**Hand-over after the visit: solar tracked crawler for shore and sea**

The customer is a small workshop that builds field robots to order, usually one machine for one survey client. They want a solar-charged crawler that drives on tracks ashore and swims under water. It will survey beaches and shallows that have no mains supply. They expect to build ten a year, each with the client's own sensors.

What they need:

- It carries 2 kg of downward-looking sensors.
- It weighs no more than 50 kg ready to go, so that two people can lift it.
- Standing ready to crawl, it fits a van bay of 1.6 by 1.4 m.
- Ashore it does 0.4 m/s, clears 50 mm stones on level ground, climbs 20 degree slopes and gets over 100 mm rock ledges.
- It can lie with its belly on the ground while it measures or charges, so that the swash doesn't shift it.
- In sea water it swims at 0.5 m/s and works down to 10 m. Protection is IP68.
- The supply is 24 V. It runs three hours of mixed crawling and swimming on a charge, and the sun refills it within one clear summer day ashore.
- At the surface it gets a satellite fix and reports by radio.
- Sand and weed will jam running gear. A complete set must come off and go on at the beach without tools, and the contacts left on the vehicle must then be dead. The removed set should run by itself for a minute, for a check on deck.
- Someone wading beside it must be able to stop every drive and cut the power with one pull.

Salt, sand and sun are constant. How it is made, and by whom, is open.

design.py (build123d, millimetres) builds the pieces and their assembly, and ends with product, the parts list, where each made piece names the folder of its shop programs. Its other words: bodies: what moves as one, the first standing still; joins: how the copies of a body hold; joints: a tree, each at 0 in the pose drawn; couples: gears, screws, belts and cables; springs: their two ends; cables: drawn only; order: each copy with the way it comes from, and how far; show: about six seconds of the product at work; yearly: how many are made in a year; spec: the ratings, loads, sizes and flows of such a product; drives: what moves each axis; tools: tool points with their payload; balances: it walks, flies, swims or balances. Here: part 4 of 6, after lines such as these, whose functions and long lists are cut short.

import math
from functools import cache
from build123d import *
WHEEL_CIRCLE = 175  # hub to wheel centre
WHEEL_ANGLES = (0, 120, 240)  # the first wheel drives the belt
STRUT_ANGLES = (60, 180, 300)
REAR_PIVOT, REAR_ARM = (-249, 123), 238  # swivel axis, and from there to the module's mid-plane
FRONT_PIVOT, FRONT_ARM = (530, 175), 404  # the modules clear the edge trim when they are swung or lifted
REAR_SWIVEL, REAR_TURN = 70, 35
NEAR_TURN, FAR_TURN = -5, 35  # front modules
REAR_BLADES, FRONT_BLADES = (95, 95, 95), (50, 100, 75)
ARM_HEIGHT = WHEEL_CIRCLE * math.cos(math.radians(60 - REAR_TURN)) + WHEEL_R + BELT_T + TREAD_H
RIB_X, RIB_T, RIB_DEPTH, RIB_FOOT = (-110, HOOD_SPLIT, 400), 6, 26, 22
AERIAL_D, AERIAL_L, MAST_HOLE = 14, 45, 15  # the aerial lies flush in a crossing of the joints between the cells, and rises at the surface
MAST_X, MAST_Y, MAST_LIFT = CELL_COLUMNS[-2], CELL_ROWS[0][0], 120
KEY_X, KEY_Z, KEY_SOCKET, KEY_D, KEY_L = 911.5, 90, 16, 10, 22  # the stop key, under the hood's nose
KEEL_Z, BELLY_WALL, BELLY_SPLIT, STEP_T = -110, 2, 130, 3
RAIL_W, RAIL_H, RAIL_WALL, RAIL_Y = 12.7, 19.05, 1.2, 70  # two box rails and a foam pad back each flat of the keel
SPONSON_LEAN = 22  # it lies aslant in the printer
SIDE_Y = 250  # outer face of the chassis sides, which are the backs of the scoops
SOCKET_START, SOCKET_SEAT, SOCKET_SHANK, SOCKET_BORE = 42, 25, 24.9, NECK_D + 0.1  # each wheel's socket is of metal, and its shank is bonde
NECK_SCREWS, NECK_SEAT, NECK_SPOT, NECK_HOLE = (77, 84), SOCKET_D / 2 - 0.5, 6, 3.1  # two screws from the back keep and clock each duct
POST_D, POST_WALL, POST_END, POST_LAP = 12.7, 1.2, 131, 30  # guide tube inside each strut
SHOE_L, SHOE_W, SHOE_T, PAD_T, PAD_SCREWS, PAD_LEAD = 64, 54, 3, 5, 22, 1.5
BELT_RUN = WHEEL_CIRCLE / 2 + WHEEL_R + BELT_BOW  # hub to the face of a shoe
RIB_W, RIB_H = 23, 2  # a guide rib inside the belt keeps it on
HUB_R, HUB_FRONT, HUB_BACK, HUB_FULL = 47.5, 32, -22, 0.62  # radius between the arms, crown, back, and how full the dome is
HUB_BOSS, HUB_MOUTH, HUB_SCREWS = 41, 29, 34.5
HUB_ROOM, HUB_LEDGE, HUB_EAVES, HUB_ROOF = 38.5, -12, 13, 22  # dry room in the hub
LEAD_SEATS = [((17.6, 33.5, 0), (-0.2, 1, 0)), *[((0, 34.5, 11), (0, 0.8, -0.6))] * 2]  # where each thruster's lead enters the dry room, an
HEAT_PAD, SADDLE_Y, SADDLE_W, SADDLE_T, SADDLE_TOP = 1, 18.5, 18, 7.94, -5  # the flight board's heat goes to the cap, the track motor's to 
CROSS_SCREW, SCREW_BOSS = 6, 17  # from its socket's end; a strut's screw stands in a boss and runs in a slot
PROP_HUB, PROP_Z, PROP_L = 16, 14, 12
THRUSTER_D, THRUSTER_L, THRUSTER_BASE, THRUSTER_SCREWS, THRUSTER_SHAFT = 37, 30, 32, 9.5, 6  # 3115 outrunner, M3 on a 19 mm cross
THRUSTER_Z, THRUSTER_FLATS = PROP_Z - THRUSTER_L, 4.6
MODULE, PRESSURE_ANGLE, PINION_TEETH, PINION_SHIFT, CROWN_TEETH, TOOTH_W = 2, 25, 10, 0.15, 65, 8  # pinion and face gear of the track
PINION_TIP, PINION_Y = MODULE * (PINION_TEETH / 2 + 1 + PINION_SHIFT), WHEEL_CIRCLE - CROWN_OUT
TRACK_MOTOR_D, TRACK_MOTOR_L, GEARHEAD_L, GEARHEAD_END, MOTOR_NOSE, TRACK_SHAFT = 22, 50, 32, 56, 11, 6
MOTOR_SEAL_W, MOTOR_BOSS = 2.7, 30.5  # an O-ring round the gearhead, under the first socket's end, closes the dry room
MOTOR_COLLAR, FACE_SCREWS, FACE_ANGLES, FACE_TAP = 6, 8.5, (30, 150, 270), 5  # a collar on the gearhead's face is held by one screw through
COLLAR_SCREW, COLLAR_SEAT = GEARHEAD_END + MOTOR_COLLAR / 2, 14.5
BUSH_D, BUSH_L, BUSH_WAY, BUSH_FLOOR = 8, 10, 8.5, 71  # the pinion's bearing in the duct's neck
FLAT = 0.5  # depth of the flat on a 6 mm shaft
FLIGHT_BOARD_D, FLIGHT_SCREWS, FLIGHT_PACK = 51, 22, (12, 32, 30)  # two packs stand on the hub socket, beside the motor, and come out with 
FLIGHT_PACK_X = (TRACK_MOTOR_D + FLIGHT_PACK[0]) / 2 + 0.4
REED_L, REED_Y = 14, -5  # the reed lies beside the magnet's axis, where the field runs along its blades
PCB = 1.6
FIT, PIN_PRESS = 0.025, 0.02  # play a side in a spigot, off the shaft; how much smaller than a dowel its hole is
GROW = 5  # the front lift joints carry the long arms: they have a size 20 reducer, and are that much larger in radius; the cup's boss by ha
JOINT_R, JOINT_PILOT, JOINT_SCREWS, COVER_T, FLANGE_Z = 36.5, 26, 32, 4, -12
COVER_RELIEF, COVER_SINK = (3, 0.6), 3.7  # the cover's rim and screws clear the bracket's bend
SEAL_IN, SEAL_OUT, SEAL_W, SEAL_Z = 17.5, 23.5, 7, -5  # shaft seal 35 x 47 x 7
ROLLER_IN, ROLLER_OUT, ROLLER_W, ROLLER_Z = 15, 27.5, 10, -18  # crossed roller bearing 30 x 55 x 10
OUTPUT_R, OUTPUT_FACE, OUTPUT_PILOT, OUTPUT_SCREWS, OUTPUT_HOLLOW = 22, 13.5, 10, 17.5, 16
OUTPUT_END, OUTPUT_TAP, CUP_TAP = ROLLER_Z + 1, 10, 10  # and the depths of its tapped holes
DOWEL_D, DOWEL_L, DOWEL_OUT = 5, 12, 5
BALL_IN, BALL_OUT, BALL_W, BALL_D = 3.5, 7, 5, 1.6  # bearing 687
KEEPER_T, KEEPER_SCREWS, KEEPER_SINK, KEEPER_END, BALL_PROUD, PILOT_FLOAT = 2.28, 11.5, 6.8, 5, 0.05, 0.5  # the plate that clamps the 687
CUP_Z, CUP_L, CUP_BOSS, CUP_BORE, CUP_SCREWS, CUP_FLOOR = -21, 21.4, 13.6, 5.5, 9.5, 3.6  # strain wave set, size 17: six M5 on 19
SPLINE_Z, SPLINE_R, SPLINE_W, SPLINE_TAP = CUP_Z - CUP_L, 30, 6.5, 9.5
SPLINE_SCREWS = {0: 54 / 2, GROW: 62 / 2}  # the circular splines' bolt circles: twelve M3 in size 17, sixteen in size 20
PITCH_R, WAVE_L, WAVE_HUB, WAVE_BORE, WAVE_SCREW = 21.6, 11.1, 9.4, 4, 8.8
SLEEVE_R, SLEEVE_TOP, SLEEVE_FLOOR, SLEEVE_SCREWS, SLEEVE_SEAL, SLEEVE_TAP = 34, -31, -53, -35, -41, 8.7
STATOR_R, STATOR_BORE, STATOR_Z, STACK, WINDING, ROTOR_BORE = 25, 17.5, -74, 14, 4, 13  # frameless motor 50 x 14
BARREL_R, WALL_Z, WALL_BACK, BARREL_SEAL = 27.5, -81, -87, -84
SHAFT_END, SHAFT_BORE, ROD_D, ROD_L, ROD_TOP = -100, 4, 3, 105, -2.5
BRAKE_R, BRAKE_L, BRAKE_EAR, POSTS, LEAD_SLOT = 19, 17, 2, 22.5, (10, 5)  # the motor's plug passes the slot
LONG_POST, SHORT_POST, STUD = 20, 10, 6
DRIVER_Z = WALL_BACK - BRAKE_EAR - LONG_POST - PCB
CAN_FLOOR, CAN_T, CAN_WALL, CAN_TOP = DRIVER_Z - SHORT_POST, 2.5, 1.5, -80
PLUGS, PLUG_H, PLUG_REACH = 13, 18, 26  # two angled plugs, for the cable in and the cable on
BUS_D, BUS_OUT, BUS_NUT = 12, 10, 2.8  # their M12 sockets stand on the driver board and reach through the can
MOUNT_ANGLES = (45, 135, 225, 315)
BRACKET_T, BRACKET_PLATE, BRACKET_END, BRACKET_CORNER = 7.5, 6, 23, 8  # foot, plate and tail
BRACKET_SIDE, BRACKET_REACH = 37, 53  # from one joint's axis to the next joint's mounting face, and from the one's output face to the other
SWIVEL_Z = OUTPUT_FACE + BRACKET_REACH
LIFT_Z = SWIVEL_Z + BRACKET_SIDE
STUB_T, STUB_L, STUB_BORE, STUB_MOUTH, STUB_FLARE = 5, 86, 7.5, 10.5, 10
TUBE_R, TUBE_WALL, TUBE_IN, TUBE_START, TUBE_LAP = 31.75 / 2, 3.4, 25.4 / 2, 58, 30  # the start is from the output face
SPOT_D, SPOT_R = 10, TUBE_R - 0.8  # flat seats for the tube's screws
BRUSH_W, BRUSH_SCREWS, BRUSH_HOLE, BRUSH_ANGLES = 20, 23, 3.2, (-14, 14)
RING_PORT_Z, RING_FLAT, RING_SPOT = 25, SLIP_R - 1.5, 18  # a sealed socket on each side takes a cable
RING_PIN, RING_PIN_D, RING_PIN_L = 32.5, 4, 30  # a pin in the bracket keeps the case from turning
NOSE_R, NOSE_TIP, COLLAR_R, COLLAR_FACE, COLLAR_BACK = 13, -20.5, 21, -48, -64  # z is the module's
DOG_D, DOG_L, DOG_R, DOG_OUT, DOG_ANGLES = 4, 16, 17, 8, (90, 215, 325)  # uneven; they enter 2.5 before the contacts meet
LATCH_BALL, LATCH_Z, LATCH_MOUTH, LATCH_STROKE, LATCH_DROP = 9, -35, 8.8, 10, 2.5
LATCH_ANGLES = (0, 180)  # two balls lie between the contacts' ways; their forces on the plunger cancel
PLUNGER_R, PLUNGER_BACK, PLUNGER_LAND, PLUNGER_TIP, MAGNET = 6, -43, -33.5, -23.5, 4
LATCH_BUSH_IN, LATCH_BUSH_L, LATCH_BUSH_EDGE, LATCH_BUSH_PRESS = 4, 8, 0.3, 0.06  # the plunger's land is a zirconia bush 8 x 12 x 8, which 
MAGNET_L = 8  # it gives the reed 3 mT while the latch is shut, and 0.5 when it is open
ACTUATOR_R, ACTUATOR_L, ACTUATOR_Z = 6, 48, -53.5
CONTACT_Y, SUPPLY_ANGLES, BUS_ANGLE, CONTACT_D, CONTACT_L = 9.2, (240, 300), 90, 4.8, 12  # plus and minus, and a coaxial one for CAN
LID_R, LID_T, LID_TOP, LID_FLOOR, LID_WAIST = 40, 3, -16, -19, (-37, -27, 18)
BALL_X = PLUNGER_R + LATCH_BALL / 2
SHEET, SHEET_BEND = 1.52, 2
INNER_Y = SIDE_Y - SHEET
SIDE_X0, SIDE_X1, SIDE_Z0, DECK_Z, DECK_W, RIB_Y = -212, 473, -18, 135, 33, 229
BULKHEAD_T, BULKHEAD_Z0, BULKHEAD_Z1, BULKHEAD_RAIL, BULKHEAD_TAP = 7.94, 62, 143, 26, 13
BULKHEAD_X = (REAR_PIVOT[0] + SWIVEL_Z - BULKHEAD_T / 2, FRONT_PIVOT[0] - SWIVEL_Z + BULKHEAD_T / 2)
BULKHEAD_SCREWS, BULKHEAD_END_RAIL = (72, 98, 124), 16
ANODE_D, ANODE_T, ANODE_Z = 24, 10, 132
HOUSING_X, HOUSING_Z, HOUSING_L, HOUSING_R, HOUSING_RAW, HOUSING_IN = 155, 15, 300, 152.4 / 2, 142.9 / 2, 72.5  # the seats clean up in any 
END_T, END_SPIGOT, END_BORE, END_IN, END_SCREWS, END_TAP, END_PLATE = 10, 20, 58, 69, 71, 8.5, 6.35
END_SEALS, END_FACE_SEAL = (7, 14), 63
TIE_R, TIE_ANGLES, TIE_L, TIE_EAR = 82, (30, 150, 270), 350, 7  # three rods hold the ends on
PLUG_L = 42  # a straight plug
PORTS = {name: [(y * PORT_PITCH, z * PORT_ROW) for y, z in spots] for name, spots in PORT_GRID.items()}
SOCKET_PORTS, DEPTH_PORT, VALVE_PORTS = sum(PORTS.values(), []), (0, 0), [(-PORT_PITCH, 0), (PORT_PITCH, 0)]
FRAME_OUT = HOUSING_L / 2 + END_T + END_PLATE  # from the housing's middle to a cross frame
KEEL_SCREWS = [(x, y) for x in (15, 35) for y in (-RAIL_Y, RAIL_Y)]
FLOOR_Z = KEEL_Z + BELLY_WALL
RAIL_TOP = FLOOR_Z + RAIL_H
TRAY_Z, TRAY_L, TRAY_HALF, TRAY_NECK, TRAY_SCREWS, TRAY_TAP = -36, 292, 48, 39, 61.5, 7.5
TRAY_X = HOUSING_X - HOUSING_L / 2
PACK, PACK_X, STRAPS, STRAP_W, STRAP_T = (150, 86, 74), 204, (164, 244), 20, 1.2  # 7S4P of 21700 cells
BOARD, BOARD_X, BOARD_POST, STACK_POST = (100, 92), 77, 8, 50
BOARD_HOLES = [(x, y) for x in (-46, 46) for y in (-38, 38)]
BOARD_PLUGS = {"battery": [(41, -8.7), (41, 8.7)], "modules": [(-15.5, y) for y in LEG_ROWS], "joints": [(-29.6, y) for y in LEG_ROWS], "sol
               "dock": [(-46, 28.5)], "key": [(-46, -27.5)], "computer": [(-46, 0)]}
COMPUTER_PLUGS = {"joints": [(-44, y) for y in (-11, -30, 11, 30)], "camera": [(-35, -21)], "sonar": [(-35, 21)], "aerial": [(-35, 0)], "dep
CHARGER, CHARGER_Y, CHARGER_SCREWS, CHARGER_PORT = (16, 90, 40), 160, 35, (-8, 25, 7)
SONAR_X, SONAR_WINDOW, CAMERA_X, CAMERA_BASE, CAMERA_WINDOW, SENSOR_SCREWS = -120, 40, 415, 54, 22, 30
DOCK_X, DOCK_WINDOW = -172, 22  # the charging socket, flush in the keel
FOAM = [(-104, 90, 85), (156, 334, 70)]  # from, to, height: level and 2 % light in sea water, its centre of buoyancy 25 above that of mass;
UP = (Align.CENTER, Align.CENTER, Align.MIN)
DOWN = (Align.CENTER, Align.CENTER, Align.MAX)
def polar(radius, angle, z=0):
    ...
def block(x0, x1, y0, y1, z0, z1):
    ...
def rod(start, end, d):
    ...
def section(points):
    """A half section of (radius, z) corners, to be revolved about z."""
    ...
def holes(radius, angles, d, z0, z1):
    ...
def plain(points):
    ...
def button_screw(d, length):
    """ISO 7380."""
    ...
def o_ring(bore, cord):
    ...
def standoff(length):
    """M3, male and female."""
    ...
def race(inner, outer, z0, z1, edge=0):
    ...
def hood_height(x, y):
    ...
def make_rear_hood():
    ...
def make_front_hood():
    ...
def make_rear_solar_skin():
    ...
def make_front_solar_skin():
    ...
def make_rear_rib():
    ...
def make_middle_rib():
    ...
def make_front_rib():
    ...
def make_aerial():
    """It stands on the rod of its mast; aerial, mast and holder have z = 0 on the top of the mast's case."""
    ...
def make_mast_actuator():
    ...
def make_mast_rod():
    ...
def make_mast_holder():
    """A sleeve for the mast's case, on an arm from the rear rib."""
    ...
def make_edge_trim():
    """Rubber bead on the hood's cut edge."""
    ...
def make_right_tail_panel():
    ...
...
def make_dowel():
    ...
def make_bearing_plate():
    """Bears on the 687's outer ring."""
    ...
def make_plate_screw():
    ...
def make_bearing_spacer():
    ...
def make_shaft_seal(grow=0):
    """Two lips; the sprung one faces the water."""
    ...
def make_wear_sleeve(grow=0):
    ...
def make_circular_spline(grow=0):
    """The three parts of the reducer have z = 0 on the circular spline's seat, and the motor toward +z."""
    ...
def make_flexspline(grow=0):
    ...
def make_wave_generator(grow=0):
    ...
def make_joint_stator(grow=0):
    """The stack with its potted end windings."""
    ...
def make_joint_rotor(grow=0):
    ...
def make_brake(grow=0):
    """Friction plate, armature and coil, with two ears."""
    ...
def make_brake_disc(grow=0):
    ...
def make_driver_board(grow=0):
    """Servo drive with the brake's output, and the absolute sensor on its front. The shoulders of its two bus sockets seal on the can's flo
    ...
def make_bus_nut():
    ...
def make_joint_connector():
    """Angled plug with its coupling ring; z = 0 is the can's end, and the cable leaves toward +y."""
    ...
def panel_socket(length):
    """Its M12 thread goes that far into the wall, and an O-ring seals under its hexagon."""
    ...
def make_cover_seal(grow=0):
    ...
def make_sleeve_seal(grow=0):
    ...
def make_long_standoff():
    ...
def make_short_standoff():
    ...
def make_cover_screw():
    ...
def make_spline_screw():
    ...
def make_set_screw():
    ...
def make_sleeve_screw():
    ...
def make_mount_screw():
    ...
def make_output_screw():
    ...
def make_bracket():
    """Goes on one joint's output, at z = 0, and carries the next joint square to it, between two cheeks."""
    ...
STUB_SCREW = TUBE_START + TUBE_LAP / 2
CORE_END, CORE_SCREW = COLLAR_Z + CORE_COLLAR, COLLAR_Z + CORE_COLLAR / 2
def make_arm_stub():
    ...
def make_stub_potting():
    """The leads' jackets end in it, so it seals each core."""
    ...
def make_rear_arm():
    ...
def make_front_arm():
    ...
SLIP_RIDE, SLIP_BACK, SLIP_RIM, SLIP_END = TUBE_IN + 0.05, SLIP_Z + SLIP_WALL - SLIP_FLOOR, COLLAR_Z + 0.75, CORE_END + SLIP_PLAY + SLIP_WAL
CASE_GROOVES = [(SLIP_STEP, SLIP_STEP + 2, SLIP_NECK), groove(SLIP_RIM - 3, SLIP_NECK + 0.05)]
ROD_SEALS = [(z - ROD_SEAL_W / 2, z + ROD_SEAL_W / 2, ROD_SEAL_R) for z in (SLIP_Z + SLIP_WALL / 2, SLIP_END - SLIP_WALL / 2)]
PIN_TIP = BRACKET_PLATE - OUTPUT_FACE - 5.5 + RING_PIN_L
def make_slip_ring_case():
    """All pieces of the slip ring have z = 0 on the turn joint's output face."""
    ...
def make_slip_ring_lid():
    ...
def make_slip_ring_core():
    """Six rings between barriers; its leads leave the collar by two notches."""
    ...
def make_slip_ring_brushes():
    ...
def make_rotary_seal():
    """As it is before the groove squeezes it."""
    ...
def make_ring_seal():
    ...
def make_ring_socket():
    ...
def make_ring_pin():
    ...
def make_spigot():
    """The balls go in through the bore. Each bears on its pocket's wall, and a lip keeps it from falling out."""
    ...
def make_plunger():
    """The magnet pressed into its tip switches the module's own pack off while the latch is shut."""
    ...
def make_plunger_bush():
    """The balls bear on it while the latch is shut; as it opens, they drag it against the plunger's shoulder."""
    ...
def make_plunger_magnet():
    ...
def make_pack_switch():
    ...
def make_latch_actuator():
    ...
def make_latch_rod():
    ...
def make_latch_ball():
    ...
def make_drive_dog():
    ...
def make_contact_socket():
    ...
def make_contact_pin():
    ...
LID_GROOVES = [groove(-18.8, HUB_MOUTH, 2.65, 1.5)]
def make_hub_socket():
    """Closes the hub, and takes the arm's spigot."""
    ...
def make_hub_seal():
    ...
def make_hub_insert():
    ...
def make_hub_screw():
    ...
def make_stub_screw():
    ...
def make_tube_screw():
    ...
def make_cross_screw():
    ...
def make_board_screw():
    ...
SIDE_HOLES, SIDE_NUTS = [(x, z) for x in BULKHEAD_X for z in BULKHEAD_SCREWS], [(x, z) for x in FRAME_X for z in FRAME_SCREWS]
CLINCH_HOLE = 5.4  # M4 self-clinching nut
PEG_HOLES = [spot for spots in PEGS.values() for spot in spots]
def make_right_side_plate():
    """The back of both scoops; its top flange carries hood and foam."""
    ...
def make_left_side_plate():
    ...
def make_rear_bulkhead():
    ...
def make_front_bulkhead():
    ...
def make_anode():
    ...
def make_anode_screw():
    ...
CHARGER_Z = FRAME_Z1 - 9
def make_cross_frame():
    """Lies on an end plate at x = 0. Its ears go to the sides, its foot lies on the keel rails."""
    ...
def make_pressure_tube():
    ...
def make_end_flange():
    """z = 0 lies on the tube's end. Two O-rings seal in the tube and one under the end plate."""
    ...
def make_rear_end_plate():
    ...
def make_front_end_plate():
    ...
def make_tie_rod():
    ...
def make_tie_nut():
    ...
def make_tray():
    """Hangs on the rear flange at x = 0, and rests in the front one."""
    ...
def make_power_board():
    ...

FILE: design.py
def make_controller():
    """Computer with inertial unit, satellite receiver, radio, leak sensor and a CAN port for each leg."""
    with BuildPart() as board:
        add(make_power_board())
        with Locations((5, 0, PCB)):
            Box(55, 40, 12, align=UP)
        with Locations(*[(x, y, PCB) for x, y in sum(COMPUTER_PLUGS.values(), [])]):
            Box(8, 8, 6, align=UP)  # sockets
        with Locations(*BOARD_PLUGS["computer"]):
            Box(6, 20, 6, align=DOWN)
    return board.part


def make_battery():
    with BuildPart() as pack:
        Box(*PACK, align=UP)
        fillet(pack.edges().filter_by(Axis.Z), 8)
    return pack.part


def make_battery_strap():
    with BuildPart() as strap:
        Box(STRAP_W, PACK[1] + 2 * STRAP_T, PACK[2] + SHEET + 2 * STRAP_T)
        Box(STRAP_W, PACK[1], PACK[2] + SHEET, mode=Mode.SUBTRACT)
    return strap.part


def make_port_socket():
    return panel_socket(8)


def make_port_plug():
    """Straight plug with its coupling ring; z = 0 is the plate."""
    mouth = BUS_NUT + 0.7
    return plain([(0, BUS_OUT), (BUS_D / 2, BUS_OUT), (BUS_D / 2, mouth), (7.5, mouth), (7.5, 16), (6.5, 16), (6.5, 28), (4.2, PLUG_L), (0, PLUG_L)])


def port_fitting(head):
    with BuildPart() as fitting:
        revolve(section([(0, -8), (6, -8), (6, 0), (6.5, 0), (6.5, head - 1), (5.5, head), (0, head)]), Axis.Z)
        with BuildSketch():
            RegularPolygon(8, 6, major_radius=False)
        extrude(amount=5)
    return fitting.part


def make_vent_plug():
    return port_fitting(10)


def make_relief_valve():
    return port_fitting(18)


def make_depth_sensor():
    return port_fitting(14)


def make_solar_charger():
    """z = 0 is the height of its screws; it stands out toward -x."""
    with BuildPart() as charger:
        add(block(-CHARGER[0], 0, -CHARGER[1] / 2, CHARGER[1] / 2, 7 - CHARGER[2], 7))
        with Locations(CHARGER_PORT):
            Cylinder(BUS_D / 2, BUS_OUT, align=UP)
        add([rod((0, y, 0), (-9, y, 0), 4) for y in (-CHARGER_SCREWS, CHARGER_SCREWS)], mode=Mode.SUBTRACT)
    return charger.part


def keel_sensor(body, across):
    with BuildPart() as sensor:
        with BuildSketch():
            SlotCenterToCenter(2 * SENSOR_SCREWS, 12, rotation=across)
            Circle(DOCK_WINDOW / 2, mode=Mode.SUBTRACT)
        extrude(amount=10)
        add(body)
        add(holes(SENSOR_SCREWS, (across, across + 180), 4, 0, 9), mode=Mode.SUBTRACT)
    return sensor.part


def make_sonar():
    return keel_sensor(rod((0, 0, 0), (0, 0, 42), 47), 90)


def make_charging_socket():
    return keel_sensor(rod((0, 0, 0), (0, 0, 36), DOCK_WINDOW + 6) - rod((0, 0, 0), (0, 0, 18), DOCK_WINDOW - 6), 90)


def make_stereo_camera():
    return keel_sensor(block(-18, 18, -CAMERA_BASE + 6, CAMERA_BASE - 6, 0, 38), 0)


def foam_block(x0, x1, high):
    with BuildPart() as foam:
        Box(x1 - x0, 2 * INNER_Y - 16, high, align=(Align.MIN, Align.CENTER, Align.MIN))
    return foam.part


def make_rear_foam():
    return foam_block(*FOAM[0])


def make_front_foam():
    return foam_block(*FOAM[1])


def make_tube_seal():
    return o_ring(141, 2)


def make_face_seal():
    return o_ring(2 * END_FACE_SEAL - 2, 2)


def make_clinch_nut():
    return plain([(2, -0.9), (CLINCH_HOLE / 2, -0.9), (CLINCH_HOLE / 2, 0), (3.95, 0), (3.95, 2), (2, 2)])


def make_clinch_standoff():
    return race(1.5, 2.1, 0, BOARD_POST)


def make_stack_standoff():
    return standoff(STACK_POST)


def make_end_screw():
    return button_screw(4, 14)


def make_bulkhead_screw():
    return button_screw(4, 12)


def make_tray_screw():
    return button_screw(3, 6)


# ================================================================ Places
HULL = Pos(0, 0, ARM_HEIGHT)
FLIP = Rot(180, 0, 0)
NEXT_JOINT = Pos(BRACKET_SIDE, 0, SWIVEL_Z) * Rot(0, 90, 0)
LEGS = {
    "rear right": (-1, -1, REAR_PIVOT, REAR_ARM, REAR_SWIVEL, REAR_TURN, REAR_BLADES), "front right": (1, -1, FRONT_PIVOT, FRONT_ARM, 0, NEAR_TURN, FRONT_BLADES),
    "rear left": (-1, 1, REAR_PIVOT, REAR_ARM, REAR_SWIVEL, -REAR_TURN, REAR_BLADES), "front left": (1, 1, FRONT_PIVOT, FRONT_ARM, 0, FAR_TURN, FRONT_BLADES)}


def frame(origin, x_dir, z_dir):
    return Location(Plane(origin, x_dir=x_dir, z_dir=z_dir))


def leg_places(end, side, pivot, arm, swivel, turn, blades):
    """The cases and the outputs of a leg's lift, swivel and turn joints, its module, and its propellers."""
    x, y = pivot[0], side * pivot[1]
    way = Vector(end * math.sin(math.radians(swivel)), side * math.cos(math.radians(swivel)), 0)
    lift = HULL * frame((x - end * SWIVEL_Z, y, LIFT_Z), (0, 0, -1), (end, 0, 0))
    swung = HULL * frame((x, y, SWIVEL_Z), way, (0, 0, -1))
    module = HULL * frame(Vector(x, y, 0) + way * arm, Vector(0, 0, 1).cross(way), way) * Rot(0, 0, turn)
    rotors = [module * Pos(polar(WHEEL_CIRCLE, 90 + a)) * Rot(0, 0, blade - turn) for a, blade in zip(WHEEL_ANGLES, blades)]
    return [lift, lift * NEXT_JOINT, swung * NEXT_JOINT], [lift, swung, module * Pos(0, 0, BRACKET_SIDE - arm)], [module], rotors


def each(places, *spots):
    return [place * spot for place in places for spot in spots]


def up(z):
    return Pos(0, 0, z)


def circle(radius, angles, z, turn=Location()):
    return [Rot(0, 0, a) * Pos(radius, 0, z) * turn for a in angles]


def bolts(places, radius, angles, z, turn=FLIP, share=1):
    """A circle of places on every joint; on the large ones it is wider by that share of their growth."""
    return [place * spot for place, grow in zip(places, GROWS) for spot in circle(radius + share * grow, angles(grow) if callable(angles) else angles, z, turn)]


CASES, OUTPUTS, MODULES, ROTORS = (sum(places, []) for places in zip(*[leg_places(*leg) for leg in LEGS.values()]))
GROWS = [GROW * (end > 0 and i == 0) for end, *rest in LEGS.values() for i in range(3)]
SMALL_CASES, LARGE_CASES, SMALL_OUTPUTS, LARGE_OUTPUTS = ([place for place, grow in zip(places, GROWS) if grow == size] for places in (CASES, OUTPUTS) for size in (0, GROW))
OUTWARD, SIX = Rot(0, 90, 0), range(0, 360, 60)
REDUCER = up(SPLINE_Z) * FLIP
BUS_PLUGS = each(CASES, *[Rot(0, 0, a) * Pos(0, PLUGS, CAN_END) * Rot(0, 180, 0) for a in (0, 180)])
BRACKETS = [output * up(OUTPUT_FACE) for k, output in enumerate(OUTPUTS) if k % 3 < 2]
STUBS = each(OUTPUTS[2::3], up(OUTPUT_FACE))
SLIP_RINGS = each(CASES[2::3], up(OUTPUT_FACE))
MOUNTS = [case * up(plate) for case, plate in zip(CASES, (BULKHEAD_T, BRACKET_PLATE, BRACKET_PLATE) * 4)]
RING_TAIL = (RING_FLAT + PLUG_H, OUTPUT_FACE + RING_PORT_Z - PLUG_REACH)  # where a cable leaves its plug on the slip ring: y and z of the turn joint
RING_PORTS = each(SLIP_RINGS, *[frame((0, side * RING_FLAT, RING_PORT_Z), (side, 0, 0), (0, side, 0)) for side in (-1, 1)])
TUBE_SCREWS = [place for stub, module in zip(STUBS, MODULES) for place in (stub * up(STUB_SCREW), module * up(COLLAR_BACK - TUBE_LAP / 2))]
WHEELS = each(MODULES, *[Rot(0, 0, a) * Pos(0, WHEEL_CIRCLE, 0) for a in WHEEL_ANGLES])
RIMS = each(WHEELS, FLIP, Location())  # the inboard rim first
POTS = [Rot(0, 0, a) * Location(Plane(spot, z_dir=way)) for a, (spot, way) in zip(WHEEL_ANGLES, LEAD_SEATS)]
STRUTS = each(MODULES, *[Rot(0, 0, a) * Rot(-90, 0, 0) for a in STRUT_ANGLES])
WHEEL_SOCKETS = each(MODULES, *[Rot(0, 0, a) * Rot(-90, 0, 0) for a in WHEEL_ANGLES])
TRACK_MOTORS = each(MODULES, frame((0, 0, 0), (0, 0, 1), (0, 1, 0)))
LEFT_ROTORS, RIGHT_ROTORS = ROTORS[::3], [rotor for k, rotor in enumerate(ROTORS) if k % 3]

CROSS_SCREWS = [Rot(0, 0, a) * Pos(0, y, -z) * FLIP for angles, ys, z in ((WHEEL_ANGLES, NECK_SCREWS, NECK_SEAT), (STRUT_ANGLES, [STRUT_SCREW], SCREW_BOSS)) for a in angles for y in ys]
ENDS = [HULL * frame((HOUSING_X + end * HOUSING_L / 2, 0, HOUSING_Z), (0, -end, 0), (-end, 0, 0)) for end in (-1, 1)]  # z points into the tube
PLATE_Z = -END_T - END_PLATE
SOCKETS, DEPTH_SENSOR, VALVES = ([end * Pos(x, y, PLATE_Z) * FLIP for x, y in ports] for end, ports in ((ENDS[0], SOCKET_PORTS), (ENDS[0], [DEPTH_PORT]), (ENDS[1], VALVE_PORTS)))
ANODES = [HULL * frame((x - end * BULKHEAD_T / 2, 0, ANODE_Z), (0, 1, 0), (-end, 0, 0)) for x, end in zip(BULKHEAD_X, (-1, 1))]
FRAMES = [HULL * Pos(HOUSING_X, 0, 0) * Rot(0, 0, a) * Pos(FRAME_OUT, 0, 0) for a in (180, 0)]
AERIAL_PORT = SOCKETS.pop(SOCKET_PORTS.index(PORTS["aerial"][0]))
CHARGER_PLUGS = each(FRAMES, Pos(0, CHARGER_Y, CHARGER_Z) * Pos(CHARGER_PORT) * Rot(0, 0, 90))
RAILS = [HULL * Pos(0, y, FLOOR_Z) for y in (-RAIL_Y, RAIL_Y)]
NUT_SPOTS = [HULL * frame((x, side * SIDE_Y, z), (1, 0, 0), (0, side, 0)) for side in (-1, 1) for x, z in SIDE_NUTS]
STACK_SPOTS = [HULL * Pos(BOARD_X + x, y, TRAY_Z) for x, y in BOARD_HOLES]
CONTROLLER_Z = BOARD_POST + PCB + STACK_POST
KEY = HULL * frame((KEY_X, 0, KEY_Z), (0, 1, 0), (1, 0, 0))
MAST = HULL * Pos(MAST_X, MAST_Y, round(hood_height(MAST_X, MAST_Y)) - AERIAL_L - 1)


if __name__ == "__main__":
    cross_screw = make_cross_screw()
    hub_screw = make_hub_screw()
    cross_frame = make_cross_frame()
    clinch_nut = make_clinch_nut()
    end_screw = make_end_screw()
    bulkhead_screw = make_bulkhead_screw()
    anode = make_anode()
    anode_screw = make_anode_screw()
    solar_charger = make_solar_charger()
    end_flange = make_end_flange()
    tie_rod = make_tie_rod()
    tie_nut = make_tie_nut()
    tube_seal = make_tube_seal()
    face_seal = make_face_seal()
    port_socket = make_port_socket()
    port_plug = make_port_plug()
    rear_keel_rail = make_rear_keel_rail()
    front_keel_rail = make_front_keel_rail()
    belly_screw = make_belly_screw()
    tray_screw = make_tray_screw()
    clinch_standoff = make_clinch_standoff()
    stack_standoff = make_stack_standoff()
    battery_strap = make_battery_strap()
    gear_housing = make_gear_housing()
    large_gear_housing = make_large_gear_housing()
    joint_cover = make_joint_cover()
    large_joint_cover = make_large_joint_cover()
    motor_housing = make_motor_housing()
    large_motor_housing = make_large_motor_housing()
    joint_can = make_joint_can()
    large_joint_can = make_large_joint_can()
    output_shaft = make_output_shaft()
    large_output_shaft = make_large_output_shaft()
    clamp_ring = make_clamp_ring()
    large_clamp_ring = make_large_clamp_ring()
    rotor_shaft = make_rotor_shaft()
    large_rotor_shaft = make_large_rotor_shaft()
    encoder_rod = make_encoder_rod()
    encoder_magnet = make_encoder_magnet()
    roller_outer_ring = make_roller_outer_ring()
    large_roller_outer_ring = make_roller_outer_ring(GROW)
    roller_inner_ring = make_roller_inner_ring()
    large_roller_inner_ring = make_roller_inner_ring(GROW)
    pilot_outer_ring = make_pilot_outer_ring()
    pilot_inner_ring = make_pilot_inner_ring()
    ball_outer_ring = make_ball_outer_ring()
    ball_inner_ring = make_ball_inner_ring()
    shaft_seal = make_shaft_seal()
    large_shaft_seal = make_shaft_seal(GROW)
    wear_sleeve = make_wear_sleeve()
    large_wear_sleeve = make_wear_sleeve(GROW)
    bearing_plate = make_bearing_plate()
    plate_screw = make_plate_screw()
    bearing_spacer = make_bearing_spacer()
    circular_spline = make_circular_spline()
    large_circular_spline = make_circular_spline(GROW)
    flexspline = make_flexspline()
    large_flexspline = make_flexspline(GROW)
    wave_generator = make_wave_generator()
    large_wave_generator = make_wave_generator(GROW)
    joint_stator = make_joint_stator()
    large_joint_stator = make_joint_stator(GROW)
    joint_rotor = make_joint_rotor()
    large_joint_rotor = make_joint_rotor(GROW)
    brake = make_brake()
    large_brake = make_brake(GROW)
    brake_disc = make_brake_disc()
    large_brake_disc = make_brake_disc(GROW)
    driver_board = make_driver_board()
    large_driver_board = make_driver_board(GROW)
    bus_nut = make_bus_nut()
    joint_connector = make_joint_connector()
    cover_seal = make_cover_seal()
    large_cover_seal = make_cover_seal(GROW)
    sleeve_seal = make_sleeve_seal()
    large_sleeve_seal = make_sleeve_seal(GROW)
    long_standoff = make_long_standoff()
    short_standoff = make_short_standoff()
    cover_screw = make_cover_screw()
    output_screw = make_output_screw()
    dowel = make_dowel()
    spline_screw = make_spline_screw()
    set_screw = make_set_screw()
    sleeve_screw = make_sleeve_screw()
    mount_screw = make_mount_screw()
    bracket = make_bracket()
    arm_stub = make_arm_stub()
    stub_screw = make_stub_screw()
    slip_ring_case = make_slip_ring_case()
    slip_ring_lid = make_slip_ring_lid()
    slip_ring_core = make_slip_ring_core()
    slip_ring_brushes = make_slip_ring_brushes()
    rotary_seal = make_rotary_seal()
    ring_seal = make_ring_seal()
    ring_socket = make_ring_socket()
    ring_pin = make_ring_pin()
    stub_potting = make_stub_potting()
    rear_arm = make_rear_arm()
    front_arm = make_front_arm()
    tube_screw = make_tube_screw()
    spigot = make_spigot()
    drive_dog = make_drive_dog()
    latch_ball = make_latch_ball()
    plunger = make_plunger()
    plunger_bush = make_plunger_bush()
    plunger_magnet = make_plunger_magnet()
    latch_actuator = make_latch_actuator()
    latch_rod = make_latch_rod()
    contact_socket = make_contact_socket()
    star = make_star()
    wheel_socket = make_wheel_socket()
    hub_cap = make_hub_cap()
    hub_socket = make_hub_socket()
    hub_seal = make_hub_seal()
    hub_insert = make_hub_insert()
    contact_pin = make_contact_pin()
    pack_switch = make_pack_switch()
    motor_saddle = make_motor_saddle()
    motor_pad = make_motor_pad()
    board_pad = make_board_pad()
    lead_potting = make_lead_potting()
    flight_board = make_flight_board()
    board_screw = make_board_screw()
    flight_battery = make_flight_battery()
    track_motor = make_track_motor()
    track_shaft = make_track_shaft()
    motor_collar = make_motor_collar()
    gearhead_screw = make_gearhead_screw()
    motor_seal = make_motor_seal()
    pinion = make_pinion()
    pinion_clip = make_pinion_clip()
    pinion_bush = make_pinion_bush()
    duct = make_duct()
    drive_rim = make_drive_rim()
    idler_rim = make_idler_rim()
    wheel_bearing_inner = make_wheel_bearing_inner()
    wheel_bearing_outer = make_wheel_bearing_outer()
    lip_ring = make_lip_ring()
    thruster_stator = make_thruster_stator()
    thruster_rotor = make_thruster_rotor()
    propeller = make_propeller()
    left_propeller = make_left_propeller()
    strut = make_strut()
    strut_post = make_strut_post()
    strut_spring = make_strut_spring()
    shoe = make_shoe()
    shoe_screw = make_shoe_screw()
    belt = make_belt()
    belt_ply = make_belt_ply()
    assembly = Compound(children=[
        HULL * make_rear_hood(),  # Rear hood-1
        HULL * make_front_hood(),  # Front hood-1
        HULL * make_rear_solar_skin(),  # Rear solar skin-1
        HULL * make_front_solar_skin(),  # Front solar skin-1
        HULL * make_edge_trim(),  # Edge trim-1
        HULL * Pos(RIB_X[0], 0, 0) * make_rear_rib(),  # Rear rib-1
        HULL * Pos(RIB_X[1], 0, 0) * make_middle_rib(),  # Middle rib-1
        HULL * Pos(RIB_X[2], 0, 0) * make_front_rib(),  # Front rib-1
        HULL * make_nose_panel(),  # Nose panel-1
        HULL * make_stern_panel(),  # Stern panel-1
        HULL * make_right_tail_panel(),  # Right tail panel-1
        HULL * make_left_tail_panel(),  # Left tail panel-1
        HULL * make_right_side_panel(),  # Right side panel-1
        HULL * make_left_side_panel(),  # Left side panel-1
        HULL * make_right_scoop_panel(),  # Right scoop panel-1
        HULL * make_left_scoop_panel(),  # Left scoop panel-1
        HULL * make_right_front_panel(),  # Right front panel-1
        HULL * make_left_front_panel(),  # Left front panel-1
        HULL * make_right_bow_panel(),  # Right bow panel-1
        HULL * make_left_bow_panel(),  # Left bow panel-1
        HULL * make_right_lip(),  # Right lip-1
        HULL * make_left_lip(),  # Left lip-1
        HULL * make_right_vane(),  # Right vane-1
        HULL * make_left_vane(),  # Left vane-1
        HULL * make_right_pod(),  # Right pod-1
        HULL * make_left_pod(),  # Left pod-1
        HULL * Rot(0, SPONSON_LEAN, 0) * make_right_sponson(),  # Right sponson-1
        HULL * Rot(0, SPONSON_LEAN, 0) * make_left_sponson(),  # Left sponson-1
        HULL * make_right_liner(),  # Right liner-1
        HULL * make_left_liner(),  # Left liner-1
        HULL * make_rear_belly(),  # Rear belly-1
        HULL * make_front_belly(),  # Front belly-1
        *[place * rear_keel_rail for place in RAILS],  # Rear keel rail
        *[place * front_keel_rail for place in RAILS],  # Front keel rail
        HULL * up(FLOOR_Z) * make_rear_keel_pad(),  # Rear keel pad-1
        HULL * up(FLOOR_Z) * make_front_keel_pad(),  # Front keel pad-1
        HULL * Pos(BELLY_SPLIT, 0, 0) * make_step_plate(),  # Step plate-1
        *[place * cross_screw for place in [HULL * Pos(x, y, DECK_Z - SHEET) * FLIP for x in RIB_X for y in (-RIB_Y, RIB_Y)]],  # Hood screw
        *[place * cross_screw for place in [HULL * frame((x, side * INNER_Y, z), (1, 0, 0), (0, -side, 0)) for side in (-1, 1) for x, z in PEG_HOLES]],  # Scoop screw
        *[place * belly_screw for place in [HULL * Pos(x, y, KEEL_Z) * FLIP for x in REAR_RAIL_SCREWS + FRONT_RAIL_SCREWS for y in (-RAIL_Y, RAIL_Y)]],  # Belly screw
        *[place * cross_screw for place in [HULL * Location(tab) * FLIP for tab in TABS]],  # Tab screw
        HULL * make_right_side_plate(),  # Right side plate-1
        HULL * make_left_side_plate(),  # Left side plate-1
        HULL * Pos(BULKHEAD_X[0], 0, 0) * make_rear_bulkhead(),  # Rear bulkhead-1
        HULL * Pos(BULKHEAD_X[1], 0, 0) * make_front_bulkhead(),  # Front bulkhead-1
        *[place * cross_frame for place in FRAMES],  # Cross frame
        *[place * clinch_nut for place in each(FRAMES, *[Pos(x, y, RAIL_TOP + SHEET) for x, y in KEEL_SCREWS]) + NUT_SPOTS],  # Clinch nut
        *[place * hub_screw for place in each(NUT_SPOTS, up(-2 * SHEET) * FLIP)],  # Frame screw
        *[place * bulkhead_screw for place in [HULL * frame((x, side * SIDE_Y, z), (1, 0, 0), (0, side, 0)) for x in BULKHEAD_X for side in (-1, 1) for z in BULKHEAD_SCREWS]],  # Bulkhead screw
        *[place * anode for place in ANODES],  # Anode
        *[place * anode_screw for place in each(ANODES, up(ANODE_T))],  # Anode screw
        HULL * Pos(FOAM[0][0], 0, DECK_Z) * make_rear_foam(),  # Rear foam-1
        HULL * Pos(FOAM[1][0], 0, DECK_Z) * make_front_foam(),  # Front foam-1
        *[place * solar_charger for place in each(FRAMES, Pos(0, CHARGER_Y, CHARGER_Z))],  # Solar charger
        *[place * hub_screw for place in each(FRAMES, *[Pos(SHEET, CHARGER_Y + y, CHARGER_Z) * OUTWARD for y in (-CHARGER_SCREWS, CHARGER_SCREWS)])],  # Charger screw
        *[place * joint_connector for place in CHARGER_PLUGS],  # Solar plug
        KEY * make_key_socket(),  # Key socket-1
        KEY * make_stop_key(),  # Stop key-1
        MAST * make_aerial(),  # Aerial-1
        MAST * make_mast_actuator(),  # Mast actuator-1
        MAST * make_mast_rod(),  # Mast rod-1
        MAST * make_mast_holder(),  # Mast holder-1
        HULL * Pos(SONAR_X, 0, FLOOR_Z) * make_sonar(),  # Sonar-1
        HULL * Pos(CAMERA_X, 0, FLOOR_Z) * make_stereo_camera(),  # Stereo camera-1
        HULL * Pos(DOCK_X, 0, FLOOR_Z) * make_charging_socket(),  # Charging socket-1
        *[place * hub_screw for place in [HULL * Pos(x, 0, 0) * spot for x, a in ((SONAR_X, 90), (DOCK_X, 90), (CAMERA_X, 0)) for spot in circle(SENSOR_SCREWS, (a, a + 180), KEEL_Z, FLIP)]],  # Sensor screw
        ENDS[0] * make_pressure_tube(),  # Pressure tube-1
        *[place * end_flange for place in ENDS],  # End flange
        ENDS[0] * up(PLATE_Z) * make_rear_end_plate(),  # Rear end plate-1
        ENDS[1] * up(PLATE_Z) * make_front_end_plate(),  # Front end plate-1
        *[place * tube_seal for place in each(ENDS, *[up(z) for z in END_SEALS])],  # Tube seal
        *[place * face_seal for place in each(ENDS, up(0.75 - END_T))],  # Face seal
        *[place * end_screw for place in each(ENDS, *circle(END_SCREWS, SIX, PLATE_Z - SHEET, FLIP))],  # End screw
        *[place * tie_rod for place in each(ENDS[:1], *circle(TIE_R, TIE_ANGLES, (HOUSING_L + TIE_L) / 2))],  # Tie rod
        *[place * tie_nut for place in each(ENDS, *circle(TIE_R, TIE_ANGLES, PLATE_Z - SHEET, FLIP))],  # Tie nut
        *[place * port_socket for place in SOCKETS],  # Port socket
        *[place * port_plug for place in SOCKETS],  # Port plug
        AERIAL_PORT * port_socket,  # Aerial socket-1
        AERIAL_PORT * port_plug,  # Aerial plug-1
        DEPTH_SENSOR[0] * make_depth_sensor(),  # Depth sensor-1
        VALVES[0] * make_vent_plug(),  # Vent plug-1
        VALVES[1] * make_relief_valve(),  # Relief valve-1
        HULL * Pos(TRAY_X, 0, 0) * make_tray(),  # Tray-1
        *[place * tray_screw for place in each(ENDS[:1], *circle(TRAY_SCREWS, (0, 180), SHEET))],  # Tray screw
        *[place * clinch_standoff for place in STACK_SPOTS],  # Clinch standoff
        HULL * Pos(BOARD_X, 0, TRAY_Z + BOARD_POST) * make_power_board(),  # Power board-1
        *[place * stack_standoff for place in each(STACK_SPOTS, up(BOARD_POST + PCB))],  # Stack standoff
        HULL * Pos(BOARD_X, 0, TRAY_Z + CONTROLLER_Z) * make_controller(),  # Controller-1
        *[place * tray_screw for place in each(STACK_SPOTS, up(CONTROLLER_Z + PCB))],  # Controller screw
        HULL * Pos(PACK_X, 0, TRAY_Z + SHEET) * make_battery(),  # Battery-1
        *[place * battery_strap for place in [HULL * Pos(x, 0, TRAY_Z + (PACK[2] + SHEET) / 2) for x in STRAPS]],  # Battery strap
        *[place * gear_housing for place in SMALL_CASES],  # Gear housing
        *[place * large_gear_housing for place in LARGE_CASES],  # Large gear housing
        *[place * joint_cover for place in SMALL_CASES],  # Joint cover
        *[place * large_joint_cover for place in LARGE_CASES],  # Large joint cover
        *[place * motor_housing for place in SMALL_CASES],  # Motor housing
        *[place * large_motor_housing for place in LARGE_CASES],  # Large motor housing
        *[place * joint_can for place in SMALL_CASES],  # Joint can
        *[place * large_joint_can for place in LARGE_CASES],  # Large joint can
        *[place * output_shaft for place in SMALL_OUTPUTS],  # Output shaft
        *[place * large_output_shaft for place in LARGE_OUTPUTS],  # Large output shaft
        *[place * clamp_ring for place in SMALL_OUTPUTS],  # Clamp ring
        *[place * large_clamp_ring for place in LARGE_OUTPUTS],  # Large clamp ring
        *[place * rotor_shaft for place in SMALL_CASES],  # Rotor shaft
        *[place * large_rotor_shaft for place in LARGE_CASES],  # Large rotor shaft
        *[place * encoder_rod for place in each(OUTPUTS, up(ROD_TOP - ROD_L))],  # Encoder rod
        *[place * encoder_magnet for place in each(OUTPUTS, up(ROD_TOP - ROD_L))],  # Encoder magnet
        *[place * roller_outer_ring for place in each(SMALL_CASES, up(ROLLER_Z))],  # Roller outer ring
        *[place * large_roller_outer_ring for place in each(LARGE_CASES, up(ROLLER_Z))],  # Large roller outer ring
        *[place * roller_inner_ring for place in each(SMALL_OUTPUTS, up(ROLLER_Z))],  # Roller inner ring
        *[place * large_roller_inner_ring for place in each(LARGE_OUTPUTS, up(ROLLER_Z))],  # Large roller inner ring
        *[place * pilot_outer_ring for place in each(CASES, up(OUTPUT_END))],  # Pilot outer ring
        *[place * pilot_inner_ring for place in each(CASES, up(OUTPUT_END))],  # Pilot inner ring
        *[place * ball_outer_ring for place in each(CASES, up(BALL_Z))],  # Ball outer ring
        *[place * ball_inner_ring for place in each(CASES, up(BALL_Z))],  # Ball inner ring
        *[place * bearing_plate for place in each(CASES, up(BALL_Z + BALL_W))],  # Bearing plate
        *[place * plate_screw for place in each(CASES, *circle(KEEPER_SCREWS, (0, 180), BALL_Z + BALL_W + KEEPER_T - 0.05))],  # Plate screw
        *[place * bearing_spacer for place in CASES],  # Bearing spacer
        *[place * shaft_seal for place in each(SMALL_CASES, up(SEAL_Z))],  # Shaft seal
        *[place * large_shaft_seal for place in each(LARGE_CASES, up(SEAL_Z))],  # Large shaft seal
        *[place * wear_sleeve for place in each(SMALL_OUTPUTS, up(LAND_TOP))],  # Wear sleeve
        *[place * large_wear_sleeve for place in each(LARGE_OUTPUTS, up(LAND_TOP))],  # Large wear sleeve
        *[place * circular_spline for place in each(SMALL_CASES, REDUCER)],  # Circular spline
        *[place * large_circular_spline for place in each(LARGE_CASES, REDUCER)],  # Large circular spline
        *[place * flexspline for place in each(SMALL_OUTPUTS, REDUCER)],  # Flexspline
        *[place * large_flexspline for place in each(LARGE_OUTPUTS, REDUCER)],  # Large flexspline
        *[place * wave_generator for place in each(SMALL_CASES, REDUCER)],  # Wave generator
        *[place * large_wave_generator for place in each(LARGE_CASES, REDUCER)],  # Large wave generator
        *[place * joint_stator for place in each(SMALL_CASES, up(STATOR_Z))],  # Joint stator
        *[place * large_joint_stator for place in each(LARGE_CASES, up(STATOR_Z))],  # Large joint stator
        *[place * joint_rotor for place in each(SMALL_CASES, up(STATOR_Z))],  # Joint rotor
        *[place * large_joint_rotor for place in each(LARGE_CASES, up(STATOR_Z))],  # Large joint rotor
        *[place * brake for place in each(SMALL_CASES, up(WALL_BACK) * FLIP)],  # Brake
        *[place * large_brake for place in each(LARGE_CASES, up(WALL_BACK) * FLIP)],  # Large brake
        *[place * brake_disc for place in each(SMALL_CASES, up(WALL_BACK) * FLIP)],  # Brake disc
        *[place * large_brake_disc for place in each(LARGE_CASES, up(WALL_BACK) * FLIP)],  # Large brake disc
        *[place * driver_board for place in each(SMALL_CASES, up(DRIVER_Z))],  # Driver board
        *[place * large_driver_board for place in each(LARGE_CASES, up(DRIVER_Z))],  # Large driver board
        *[place * bus_nut for place in BUS_PLUGS],  # Bus nut
        *[place * joint_connector for place in BUS_PLUGS],  # Joint connector
        *[place * cover_seal for place in each(SMALL_CASES, up(COVER_SEAL), up(BARREL_SEAL))],  # Cover seal
        *[place * large_cover_seal for place in each(LARGE_CASES, up(COVER_SEAL), up(BARREL_SEAL))],  # Large cover seal
        *[place * sleeve_seal for place in each(SMALL_CASES, up(SLEEVE_SEAL))],  # Sleeve seal
        *[place * large_sleeve_seal for place in each(LARGE_CASES, up(SLEEVE_SEAL))],  # Large sleeve seal
        *[place * long_standoff for place in bolts(CASES, POSTS, (0, 180), WALL_BACK - BRAKE_EAR)],  # Long standoff
        *[place * short_standoff for place in bolts(CASES, POSTS, (0, 180), DRIVER_Z)],  # Short standoff
        *[place * cover_screw for place in bolts(CASES, JOINT_SCREWS, (0, 180), 3.35 - COVER_SINK, Location())],  # Cover screw
        *[place * output_screw for place in bolts(OUTPUTS, CUP_SCREWS, cup_angles, CUP_Z - CUP_FLOOR, share=0.5)],  # Cup screw

        *[place * dowel for place in each(OUTPUTS, Pos(OUTPUT_SCREWS, 0, OUTPUT_FACE + DOWEL_OUT - DOWEL_L))],  # Dowel
        *[place * spline_screw for place in [case * spot for case, grow in zip(CASES, GROWS) for spot in circle(SPLINE_SCREWS[grow], spline_angles(grow), SPLINE_Z - SPLINE_W, FLIP)]],  # Spline screw
        *[place * set_screw for place in each(CASES, Pos(WAVE_BORE - FLAT + 5, 0, SPLINE_Z - WAVE_SCREW) * OUTWARD)],  # Set screw
        *[place * sleeve_screw for place in bolts(CASES, JOINT_R, sleeve_angles, SLEEVE_SCREWS, OUTWARD)],  # Sleeve screw
        *[place * sleeve_screw for place in bolts(CASES, POSTS, (0, 180), CAN_END)],  # Can screw
        *[place * mount_screw for place in bolts(MOUNTS, JOINT_SCREWS, MOUNT_ANGLES, 0, Location())],  # Mount screw
        *[place * bracket for place in BRACKETS],  # Bracket
        *[place * output_screw for place in each(BRACKETS, *circle(OUTPUT_SCREWS, MOUNT_ANGLES, BRACKET_T))],  # Output screw
        *[place * arm_stub for place in STUBS],  # Arm stub
        *[place * stub_screw for place in each(STUBS, *circle(OUTPUT_SCREWS, MOUNT_ANGLES, STUB_T))],  # Stub screw
        *[place * slip_ring_case for place in SLIP_RINGS],  # Slip ring case
        *[place * slip_ring_core for place in STUBS],  # Slip ring core
        *[place * slip_ring_brushes for place in SLIP_RINGS],  # Slip ring brushes
        *[place * slip_ring_lid for place in SLIP_RINGS],  # Slip ring lid
        *[place * sleeve_screw for place in each(SLIP_RINGS, *circle(BRUSH_SCREWS, BRUSH_ANGLES, SLIP_BACK, FLIP))],  # Brush screw
        *[place * rotary_seal for place in each(SLIP_RINGS, *[up(seal[0]) for seal in ROD_SEALS])],  # Rotary seal
        *[place * ring_seal for place in each(SLIP_RINGS, up(sum(CASE_GROOVES[1][:2]) / 2))],  # Ring seal
        *[place * ring_socket for place in RING_PORTS],  # Ring socket
        *[place * joint_connector for place in RING_PORTS],  # Ring plug
        *[place * ring_pin for place in each(SLIP_RINGS, Pos(RING_PIN, 0, PIN_TIP - RING_PIN_L))],  # Ring pin
        *[place * stub_potting for place in STUBS],  # Stub potting
        *[place * set_screw for place in each(STUBS, Pos(TUBE_IN - FIT + 5, 0, CORE_SCREW) * OUTWARD)],  # Core screw
        *[place * rear_arm for place in each(STUBS[0::2], up(TUBE_START))],  # Rear arm
        *[place * front_arm for place in each(STUBS[1::2], up(TUBE_START))],  # Front arm
        *[place * tube_screw for place in each(TUBE_SCREWS, *circle(SPOT_R, (0, 180), 0, OUTWARD))],  # Tube screw
        *[place * spigot for place in MODULES],  # Spigot
        *[place * drive_dog for place in each(MODULES, *circle(DOG_R, DOG_ANGLES, COLLAR_FACE + DOG_OUT - DOG_L))],  # Drive dog
        *[place * latch_ball for place in each(MODULES, *circle(BALL_X, LATCH_ANGLES, LATCH_Z))],  # Latch ball
        *[place * plunger for place in MODULES],  # Plunger
        *[place * plunger_bush for place in each(MODULES, up(PLUNGER_LAND - LATCH_BUSH_L))],  # Plunger bush
        *[place * plunger_magnet for place in each(MODULES, up(PLUNGER_TIP - MAGNET_L))],  # Plunger magnet
        *[place * latch_actuator for place in each(MODULES, up(ACTUATOR_Z))],  # Latch actuator
        *[place * latch_rod for place in each(MODULES, up(ACTUATOR_Z))],  # Latch rod
        *[place * contact_socket for place in each(MODULES, *circle(CONTACT_Y, SUPPLY_ANGLES, NOSE_TIP))],  # Contact socket
        *[place * contact_socket for place in each(MODULES, *circle(CONTACT_Y, [BUS_ANGLE], NOSE_TIP))],  # Signal socket
        *[place * star for place in MODULES],  # Star
        *[place * wheel_socket for place in WHEEL_SOCKETS],  # Wheel socket
        *[place * hub_cap for place in MODULES],  # Hub cap
        *[place * board_pad for place in MODULES],  # Board pad
        *[place * hub_socket for place in MODULES],  # Hub socket
        *[place * hub_seal for place in each(MODULES, up(sum(LID_GROOVES[0][:2]) / 2))],  # Hub seal
        *[place * hub_insert for place in each(MODULES, *circle(HUB_SCREWS, SIX, HUB_BACK, FLIP))],  # Hub insert
        *[place * hub_screw for place in each(MODULES, *circle(HUB_SCREWS, SIX, HUB_BACK - LID_T, FLIP))],  # Hub screw
        *[place * contact_pin for place in each(MODULES, *circle(CONTACT_Y, SUPPLY_ANGLES, LID_FLOOR))],  # Contact pin
        *[place * contact_pin for place in each(MODULES, *circle(CONTACT_Y, [BUS_ANGLE], LID_FLOOR))],  # Signal pin
        *[place * pack_switch for place in each(MODULES, Pos(0, REED_Y, LID_TOP))],  # Pack switch
        *[place * motor_saddle for place in each(MODULES, Pos(0, SADDLE_Y, 0))],  # Motor saddle
        *[place * motor_pad for place in each(MODULES, Pos(0, SADDLE_Y, 0))],  # Motor pad
        *[place * lead_potting for place in each(MODULES, *POTS)],  # Lead potting
        *[place * flight_board for place in each(MODULES, up(HUB_ROOF - PCB))],  # Flight board
        *[place * board_screw for place in each(MODULES, *circle(FLIGHT_SCREWS, (0, 180), HUB_ROOF - PCB, FLIP))],  # Board screw
        *[place * flight_battery for place in each(MODULES, *[Pos(x, 0, LID_TOP) for x in (FLIGHT_PACK_X, -FLIGHT_PACK_X)])],  # Flight battery
        *[place * track_motor for place in TRACK_MOTORS],  # Track motor
        *[place * track_shaft for place in TRACK_MOTORS],  # Track shaft
        *[place * motor_collar for place in each(TRACK_MOTORS, up(GEARHEAD_END))],  # Motor collar
        *[place * gearhead_screw for place in each(TRACK_MOTORS, *circle(FACE_SCREWS, FACE_ANGLES, GEARHEAD_END + MOTOR_COLLAR))],  # Gearhead screw
        *[place * sleeve_screw for place in each(MODULES, Pos(0, COLLAR_SCREW, -COLLAR_SEAT) * FLIP)],  # Collar screw
        *[place * motor_seal for place in each(TRACK_MOTORS, up(SOCKET_START - MOTOR_SEAL_W / 2))],  # Motor seal
        *[place * pinion for place in each(TRACK_MOTORS, up(PINION_Y))],  # Pinion
        *[place * pinion_clip for place in each(TRACK_MOTORS, up(PINION_Y + TOOTH_W))],  # Pinion clip
        *[place * pinion_bush for place in each(TRACK_MOTORS, up(WHEEL_CIRCLE - BUSH_FLOOR - BUSH_L))],  # Pinion bush
        *[place * duct for place in WHEELS],  # Duct
        *[place * drive_rim for place in RIMS[::6]],  # Drive rim
        *[place * idler_rim for place in [rim for k, rim in enumerate(RIMS) if k % 6]],  # Idler rim
        *[place * wheel_bearing_inner for place in RIMS],  # Wheel bearing inner
        *[place * wheel_bearing_outer for place in RIMS],  # Wheel bearing outer
        *[place * lip_ring for place in RIMS],  # Lip ring
        *[place * thruster_stator for place in each(WHEELS, up(THRUSTER_Z))],  # Thruster stator
        *[place * thruster_rotor for place in each(ROTORS, up(THRUSTER_Z))],  # Thruster rotor
        *[place * spline_screw for place in each(WHEELS, *circle(THRUSTER_SCREWS, (0, 180), THRUSTER_Z - 8.5, FLIP))],  # Thruster screw
        *[place * propeller for place in each(RIGHT_ROTORS, up(PROP_Z))],  # Propeller
        *[place * left_propeller for place in each(LEFT_ROTORS, up(PROP_Z))],  # Left propeller
        *[place * sleeve_screw for place in each(ROTORS, up(PROP_Z + PROP_L - 3))],  # Propeller screw
        *[place * strut for place in STRUTS],  # Strut
        *[place * strut_post for place in each(STRUTS, up(STRUT_FLOOR))],  # Strut post
        *[place * strut_spring for place in each(STRUTS, up(POST_END))],  # Strut spring
        *[place * shoe for place in each(STRUTS, up(STRUT_TOP))],  # Shoe
        *[place * shoe_screw for place in each(STRUTS, *circle(PAD_SCREWS / 2, (0, 180), BELT_RUN - RIB_H - 0.65))],  # Shoe screw
        *[place * cross_screw for place in each(MODULES, *CROSS_SCREWS)],  # Cross screw
        *[place * belt for place in MODULES],  # Belt
        *[place * belt_ply for place in MODULES],  # Belt ply
    ])


# ================================================================ Product
ALUMINIUM, STRONG, SHEET_METAL, NYLON = "aluminium 6061-T6", "aluminium 7075-T6", "aluminium 5052-H32", "PA12"
BLACK, BLUE, PALE, LIME, CELLS, ANODISED = "#1e1f24 plastic", "#66748a paint", "#a4aaac paint", "#7fae3a plastic", "#2c3150 plastic", "black anodised aluminium"
CROSSED_ROLLER = "crossed roller bearing 30 x 55 x 10, split outer ring, 8.36 kN"
LARGE_ROLLER = "crossed roller bearing 40 x 65 x 10, split outer ring, 10.6 kN"
ROTOR_BEARING = "ball bearing 687, 7 x 14 x 5"
PILOT_BEARING = "ball bearing 677, 7 x 11 x 3"
STRAIN_WAVE = "strain wave reducer, high-torque cup component set 17, 100 to 1, 31 N m, 70 N m peak"
LARGE_WAVE = "strain wave reducer, high-torque cup component set 20, 160 to 1, 52 N m, 120 N m peak"
JOINT_MOTOR = "potted frameless torque motor 50 x 14, wound for 24 V, 0.42 N m, 1.4 N m peak, Hall sensors"
LARGE_MOTOR = "potted frameless torque motor 60 x 14, wound for 24 V, 0.7 N m, 2.2 N m peak, Hall sensors"
JOINT_BRAKE = "slim spring-applied brake 0.4 N m, 24 V 4 W, bore 7, 38 x 17"
LARGE_BRAKE = "slim spring-applied brake 0.8 N m, 24 V 6 W, bore 7, 48 x 17"
DRIVER = "round servo drive {} mm, 24 V 10 A, CAN, with brake output, 14 bit absolute magnetic encoder and two sealed M12 panel sockets"
SLIP_RING = "separate slip ring with its brush block, bore 25.4, 36 x 34, gold on gold, 2 ways of 25 A and 4 of 10 A"
MAST_DRIVE = "sealed self-locking linear actuator 16 x 155, stroke 120, 20 N, 5 V 2 W, with end switches and a hollow rod for a coaxial lead"
ANGLED_PLUG = "keyed angled plug M12, 4 poles, 16 A, IP68"
POTTING = "two-part polyurethane potting compound for cables under water"
LATCH_DRIVE = "sealed self-locking linear actuator 12 x 48, stroke 10, 40 N, 24 V 2 W, with CAN driver and end switches"
TRACK_DRIVE = "four-pole brushless motor 22 x 50, 24 V 90 W, 45 mN m, Hall sensors, with two-stage planetary gearhead 22 x 32, 30 to 1, 1.05 N m, sealed output shaft"
STOP_KEY = "potted magnetic key switch, 100 V 3 A, closed only while its key is in, IP68"
WHEEL_BEARING = "polymer four-point ball bearing 120.65 x 133.35 x 6.35, water flushed"
THRUSTER = "flooded brushless outrunner motor 3115, 24 V 150 W, encapsulated stator with a potted, water-blocked lead of 400, polymer sleeve bearings"


def made(material, finish, **more):
    return {"material": material, "finish": finish, **more}


def bought(name, grams, material, finish, *threads):
    return {"bought": name, "grams": grams, "material": material, "finish": finish, **({"threads": list(threads)} if threads else {})}


def stainless(name, finish="stainless steel"):
    return {"bought": name, "material": "stainless steel 316", "finish": finish}


def high_tensile(name):
    """Class 12.9, for the dry inside of a joint."""
    return {"bought": name, "material": "alloy steel 42CrMo4", "finish": "blackened steel"}


def thread(d, start, end, male=False, pitch=None):
    return {"male": male, "d": d, "pitch": pitch or {2: 0.4, 3: 0.5, 4: 0.7, 5: 0.8}[d], "from": [round(v, 3) for v in start], "to": [round(v, 3) for v in end]}


def hex_standoff(length, grams):
    return bought(f"male-female hexagon standoff M3 x {length} + 6, 5.5 across flats, aluminium", grams, ALUMINIUM, "aluminium",
                  thread(3, (0, 0, -0.75), (0, 0, -STUD), True), thread(3, (0, 0, length), (0, 0, length - STUD)))


PORT_THREAD = thread(12, (0, 0, 0), (0, 0, -8), True, 1.5)
SOCKET_THREAD, PLUG_THREAD = thread(BUS_D, (0, 0, BUS_NUT), (0, 0, BUS_OUT), True, 1), thread(BUS_D, (0, 0, BUS_NUT + 0.7), (0, 0, BUS_OUT), pitch=1)
BUS_THREADS = [thread(BUS_D, (0, y, -SHORT_POST - CAN_T), (0, y, -SHORT_POST - CAN_T - BUS_OUT), True, 1) for y in (-PLUGS, PLUGS)]
WAVE_THREADS = [thread(3, polar(WAVE_BORE, a, WAVE_SCREW), polar(WAVE_HUB, a, WAVE_SCREW)) for a in (0, 270)]
SEALING_SCREW = bought("self-sealing button head screw M3 x 8, with O-ring under the head", 0.6, "stainless steel 316", "steel", thread(3, (0, 0, 0), (0, 0, -8), True))
# Screws are A4-80 unless high tensile, and all that go into metal are set with medium threadlocker.
PIECES = {
    # Hood, flanks and belly
    "Rear hood": made("ABS", "white plastic", inside=BLACK),
    "Front hood": made("ABS", "white plastic", inside=BLACK),
    "Rear solar skin": bought("flexible solar cells in ETFE laminate, 18 V 60 W", 470, "ETFE", CELLS),
    "Front solar skin": bought("flexible solar cells in ETFE laminate, 18 V 100 W", 800, "ETFE", CELLS),
    "Edge trim": bought("EPDM edge bead 4 x 11", 115, "rubber EPDM", "black rubber"),
    "Rear rib": made("ABS", BLACK),
    "Middle rib": made("ABS", BLACK),
    "Front rib": made("ABS", BLACK),
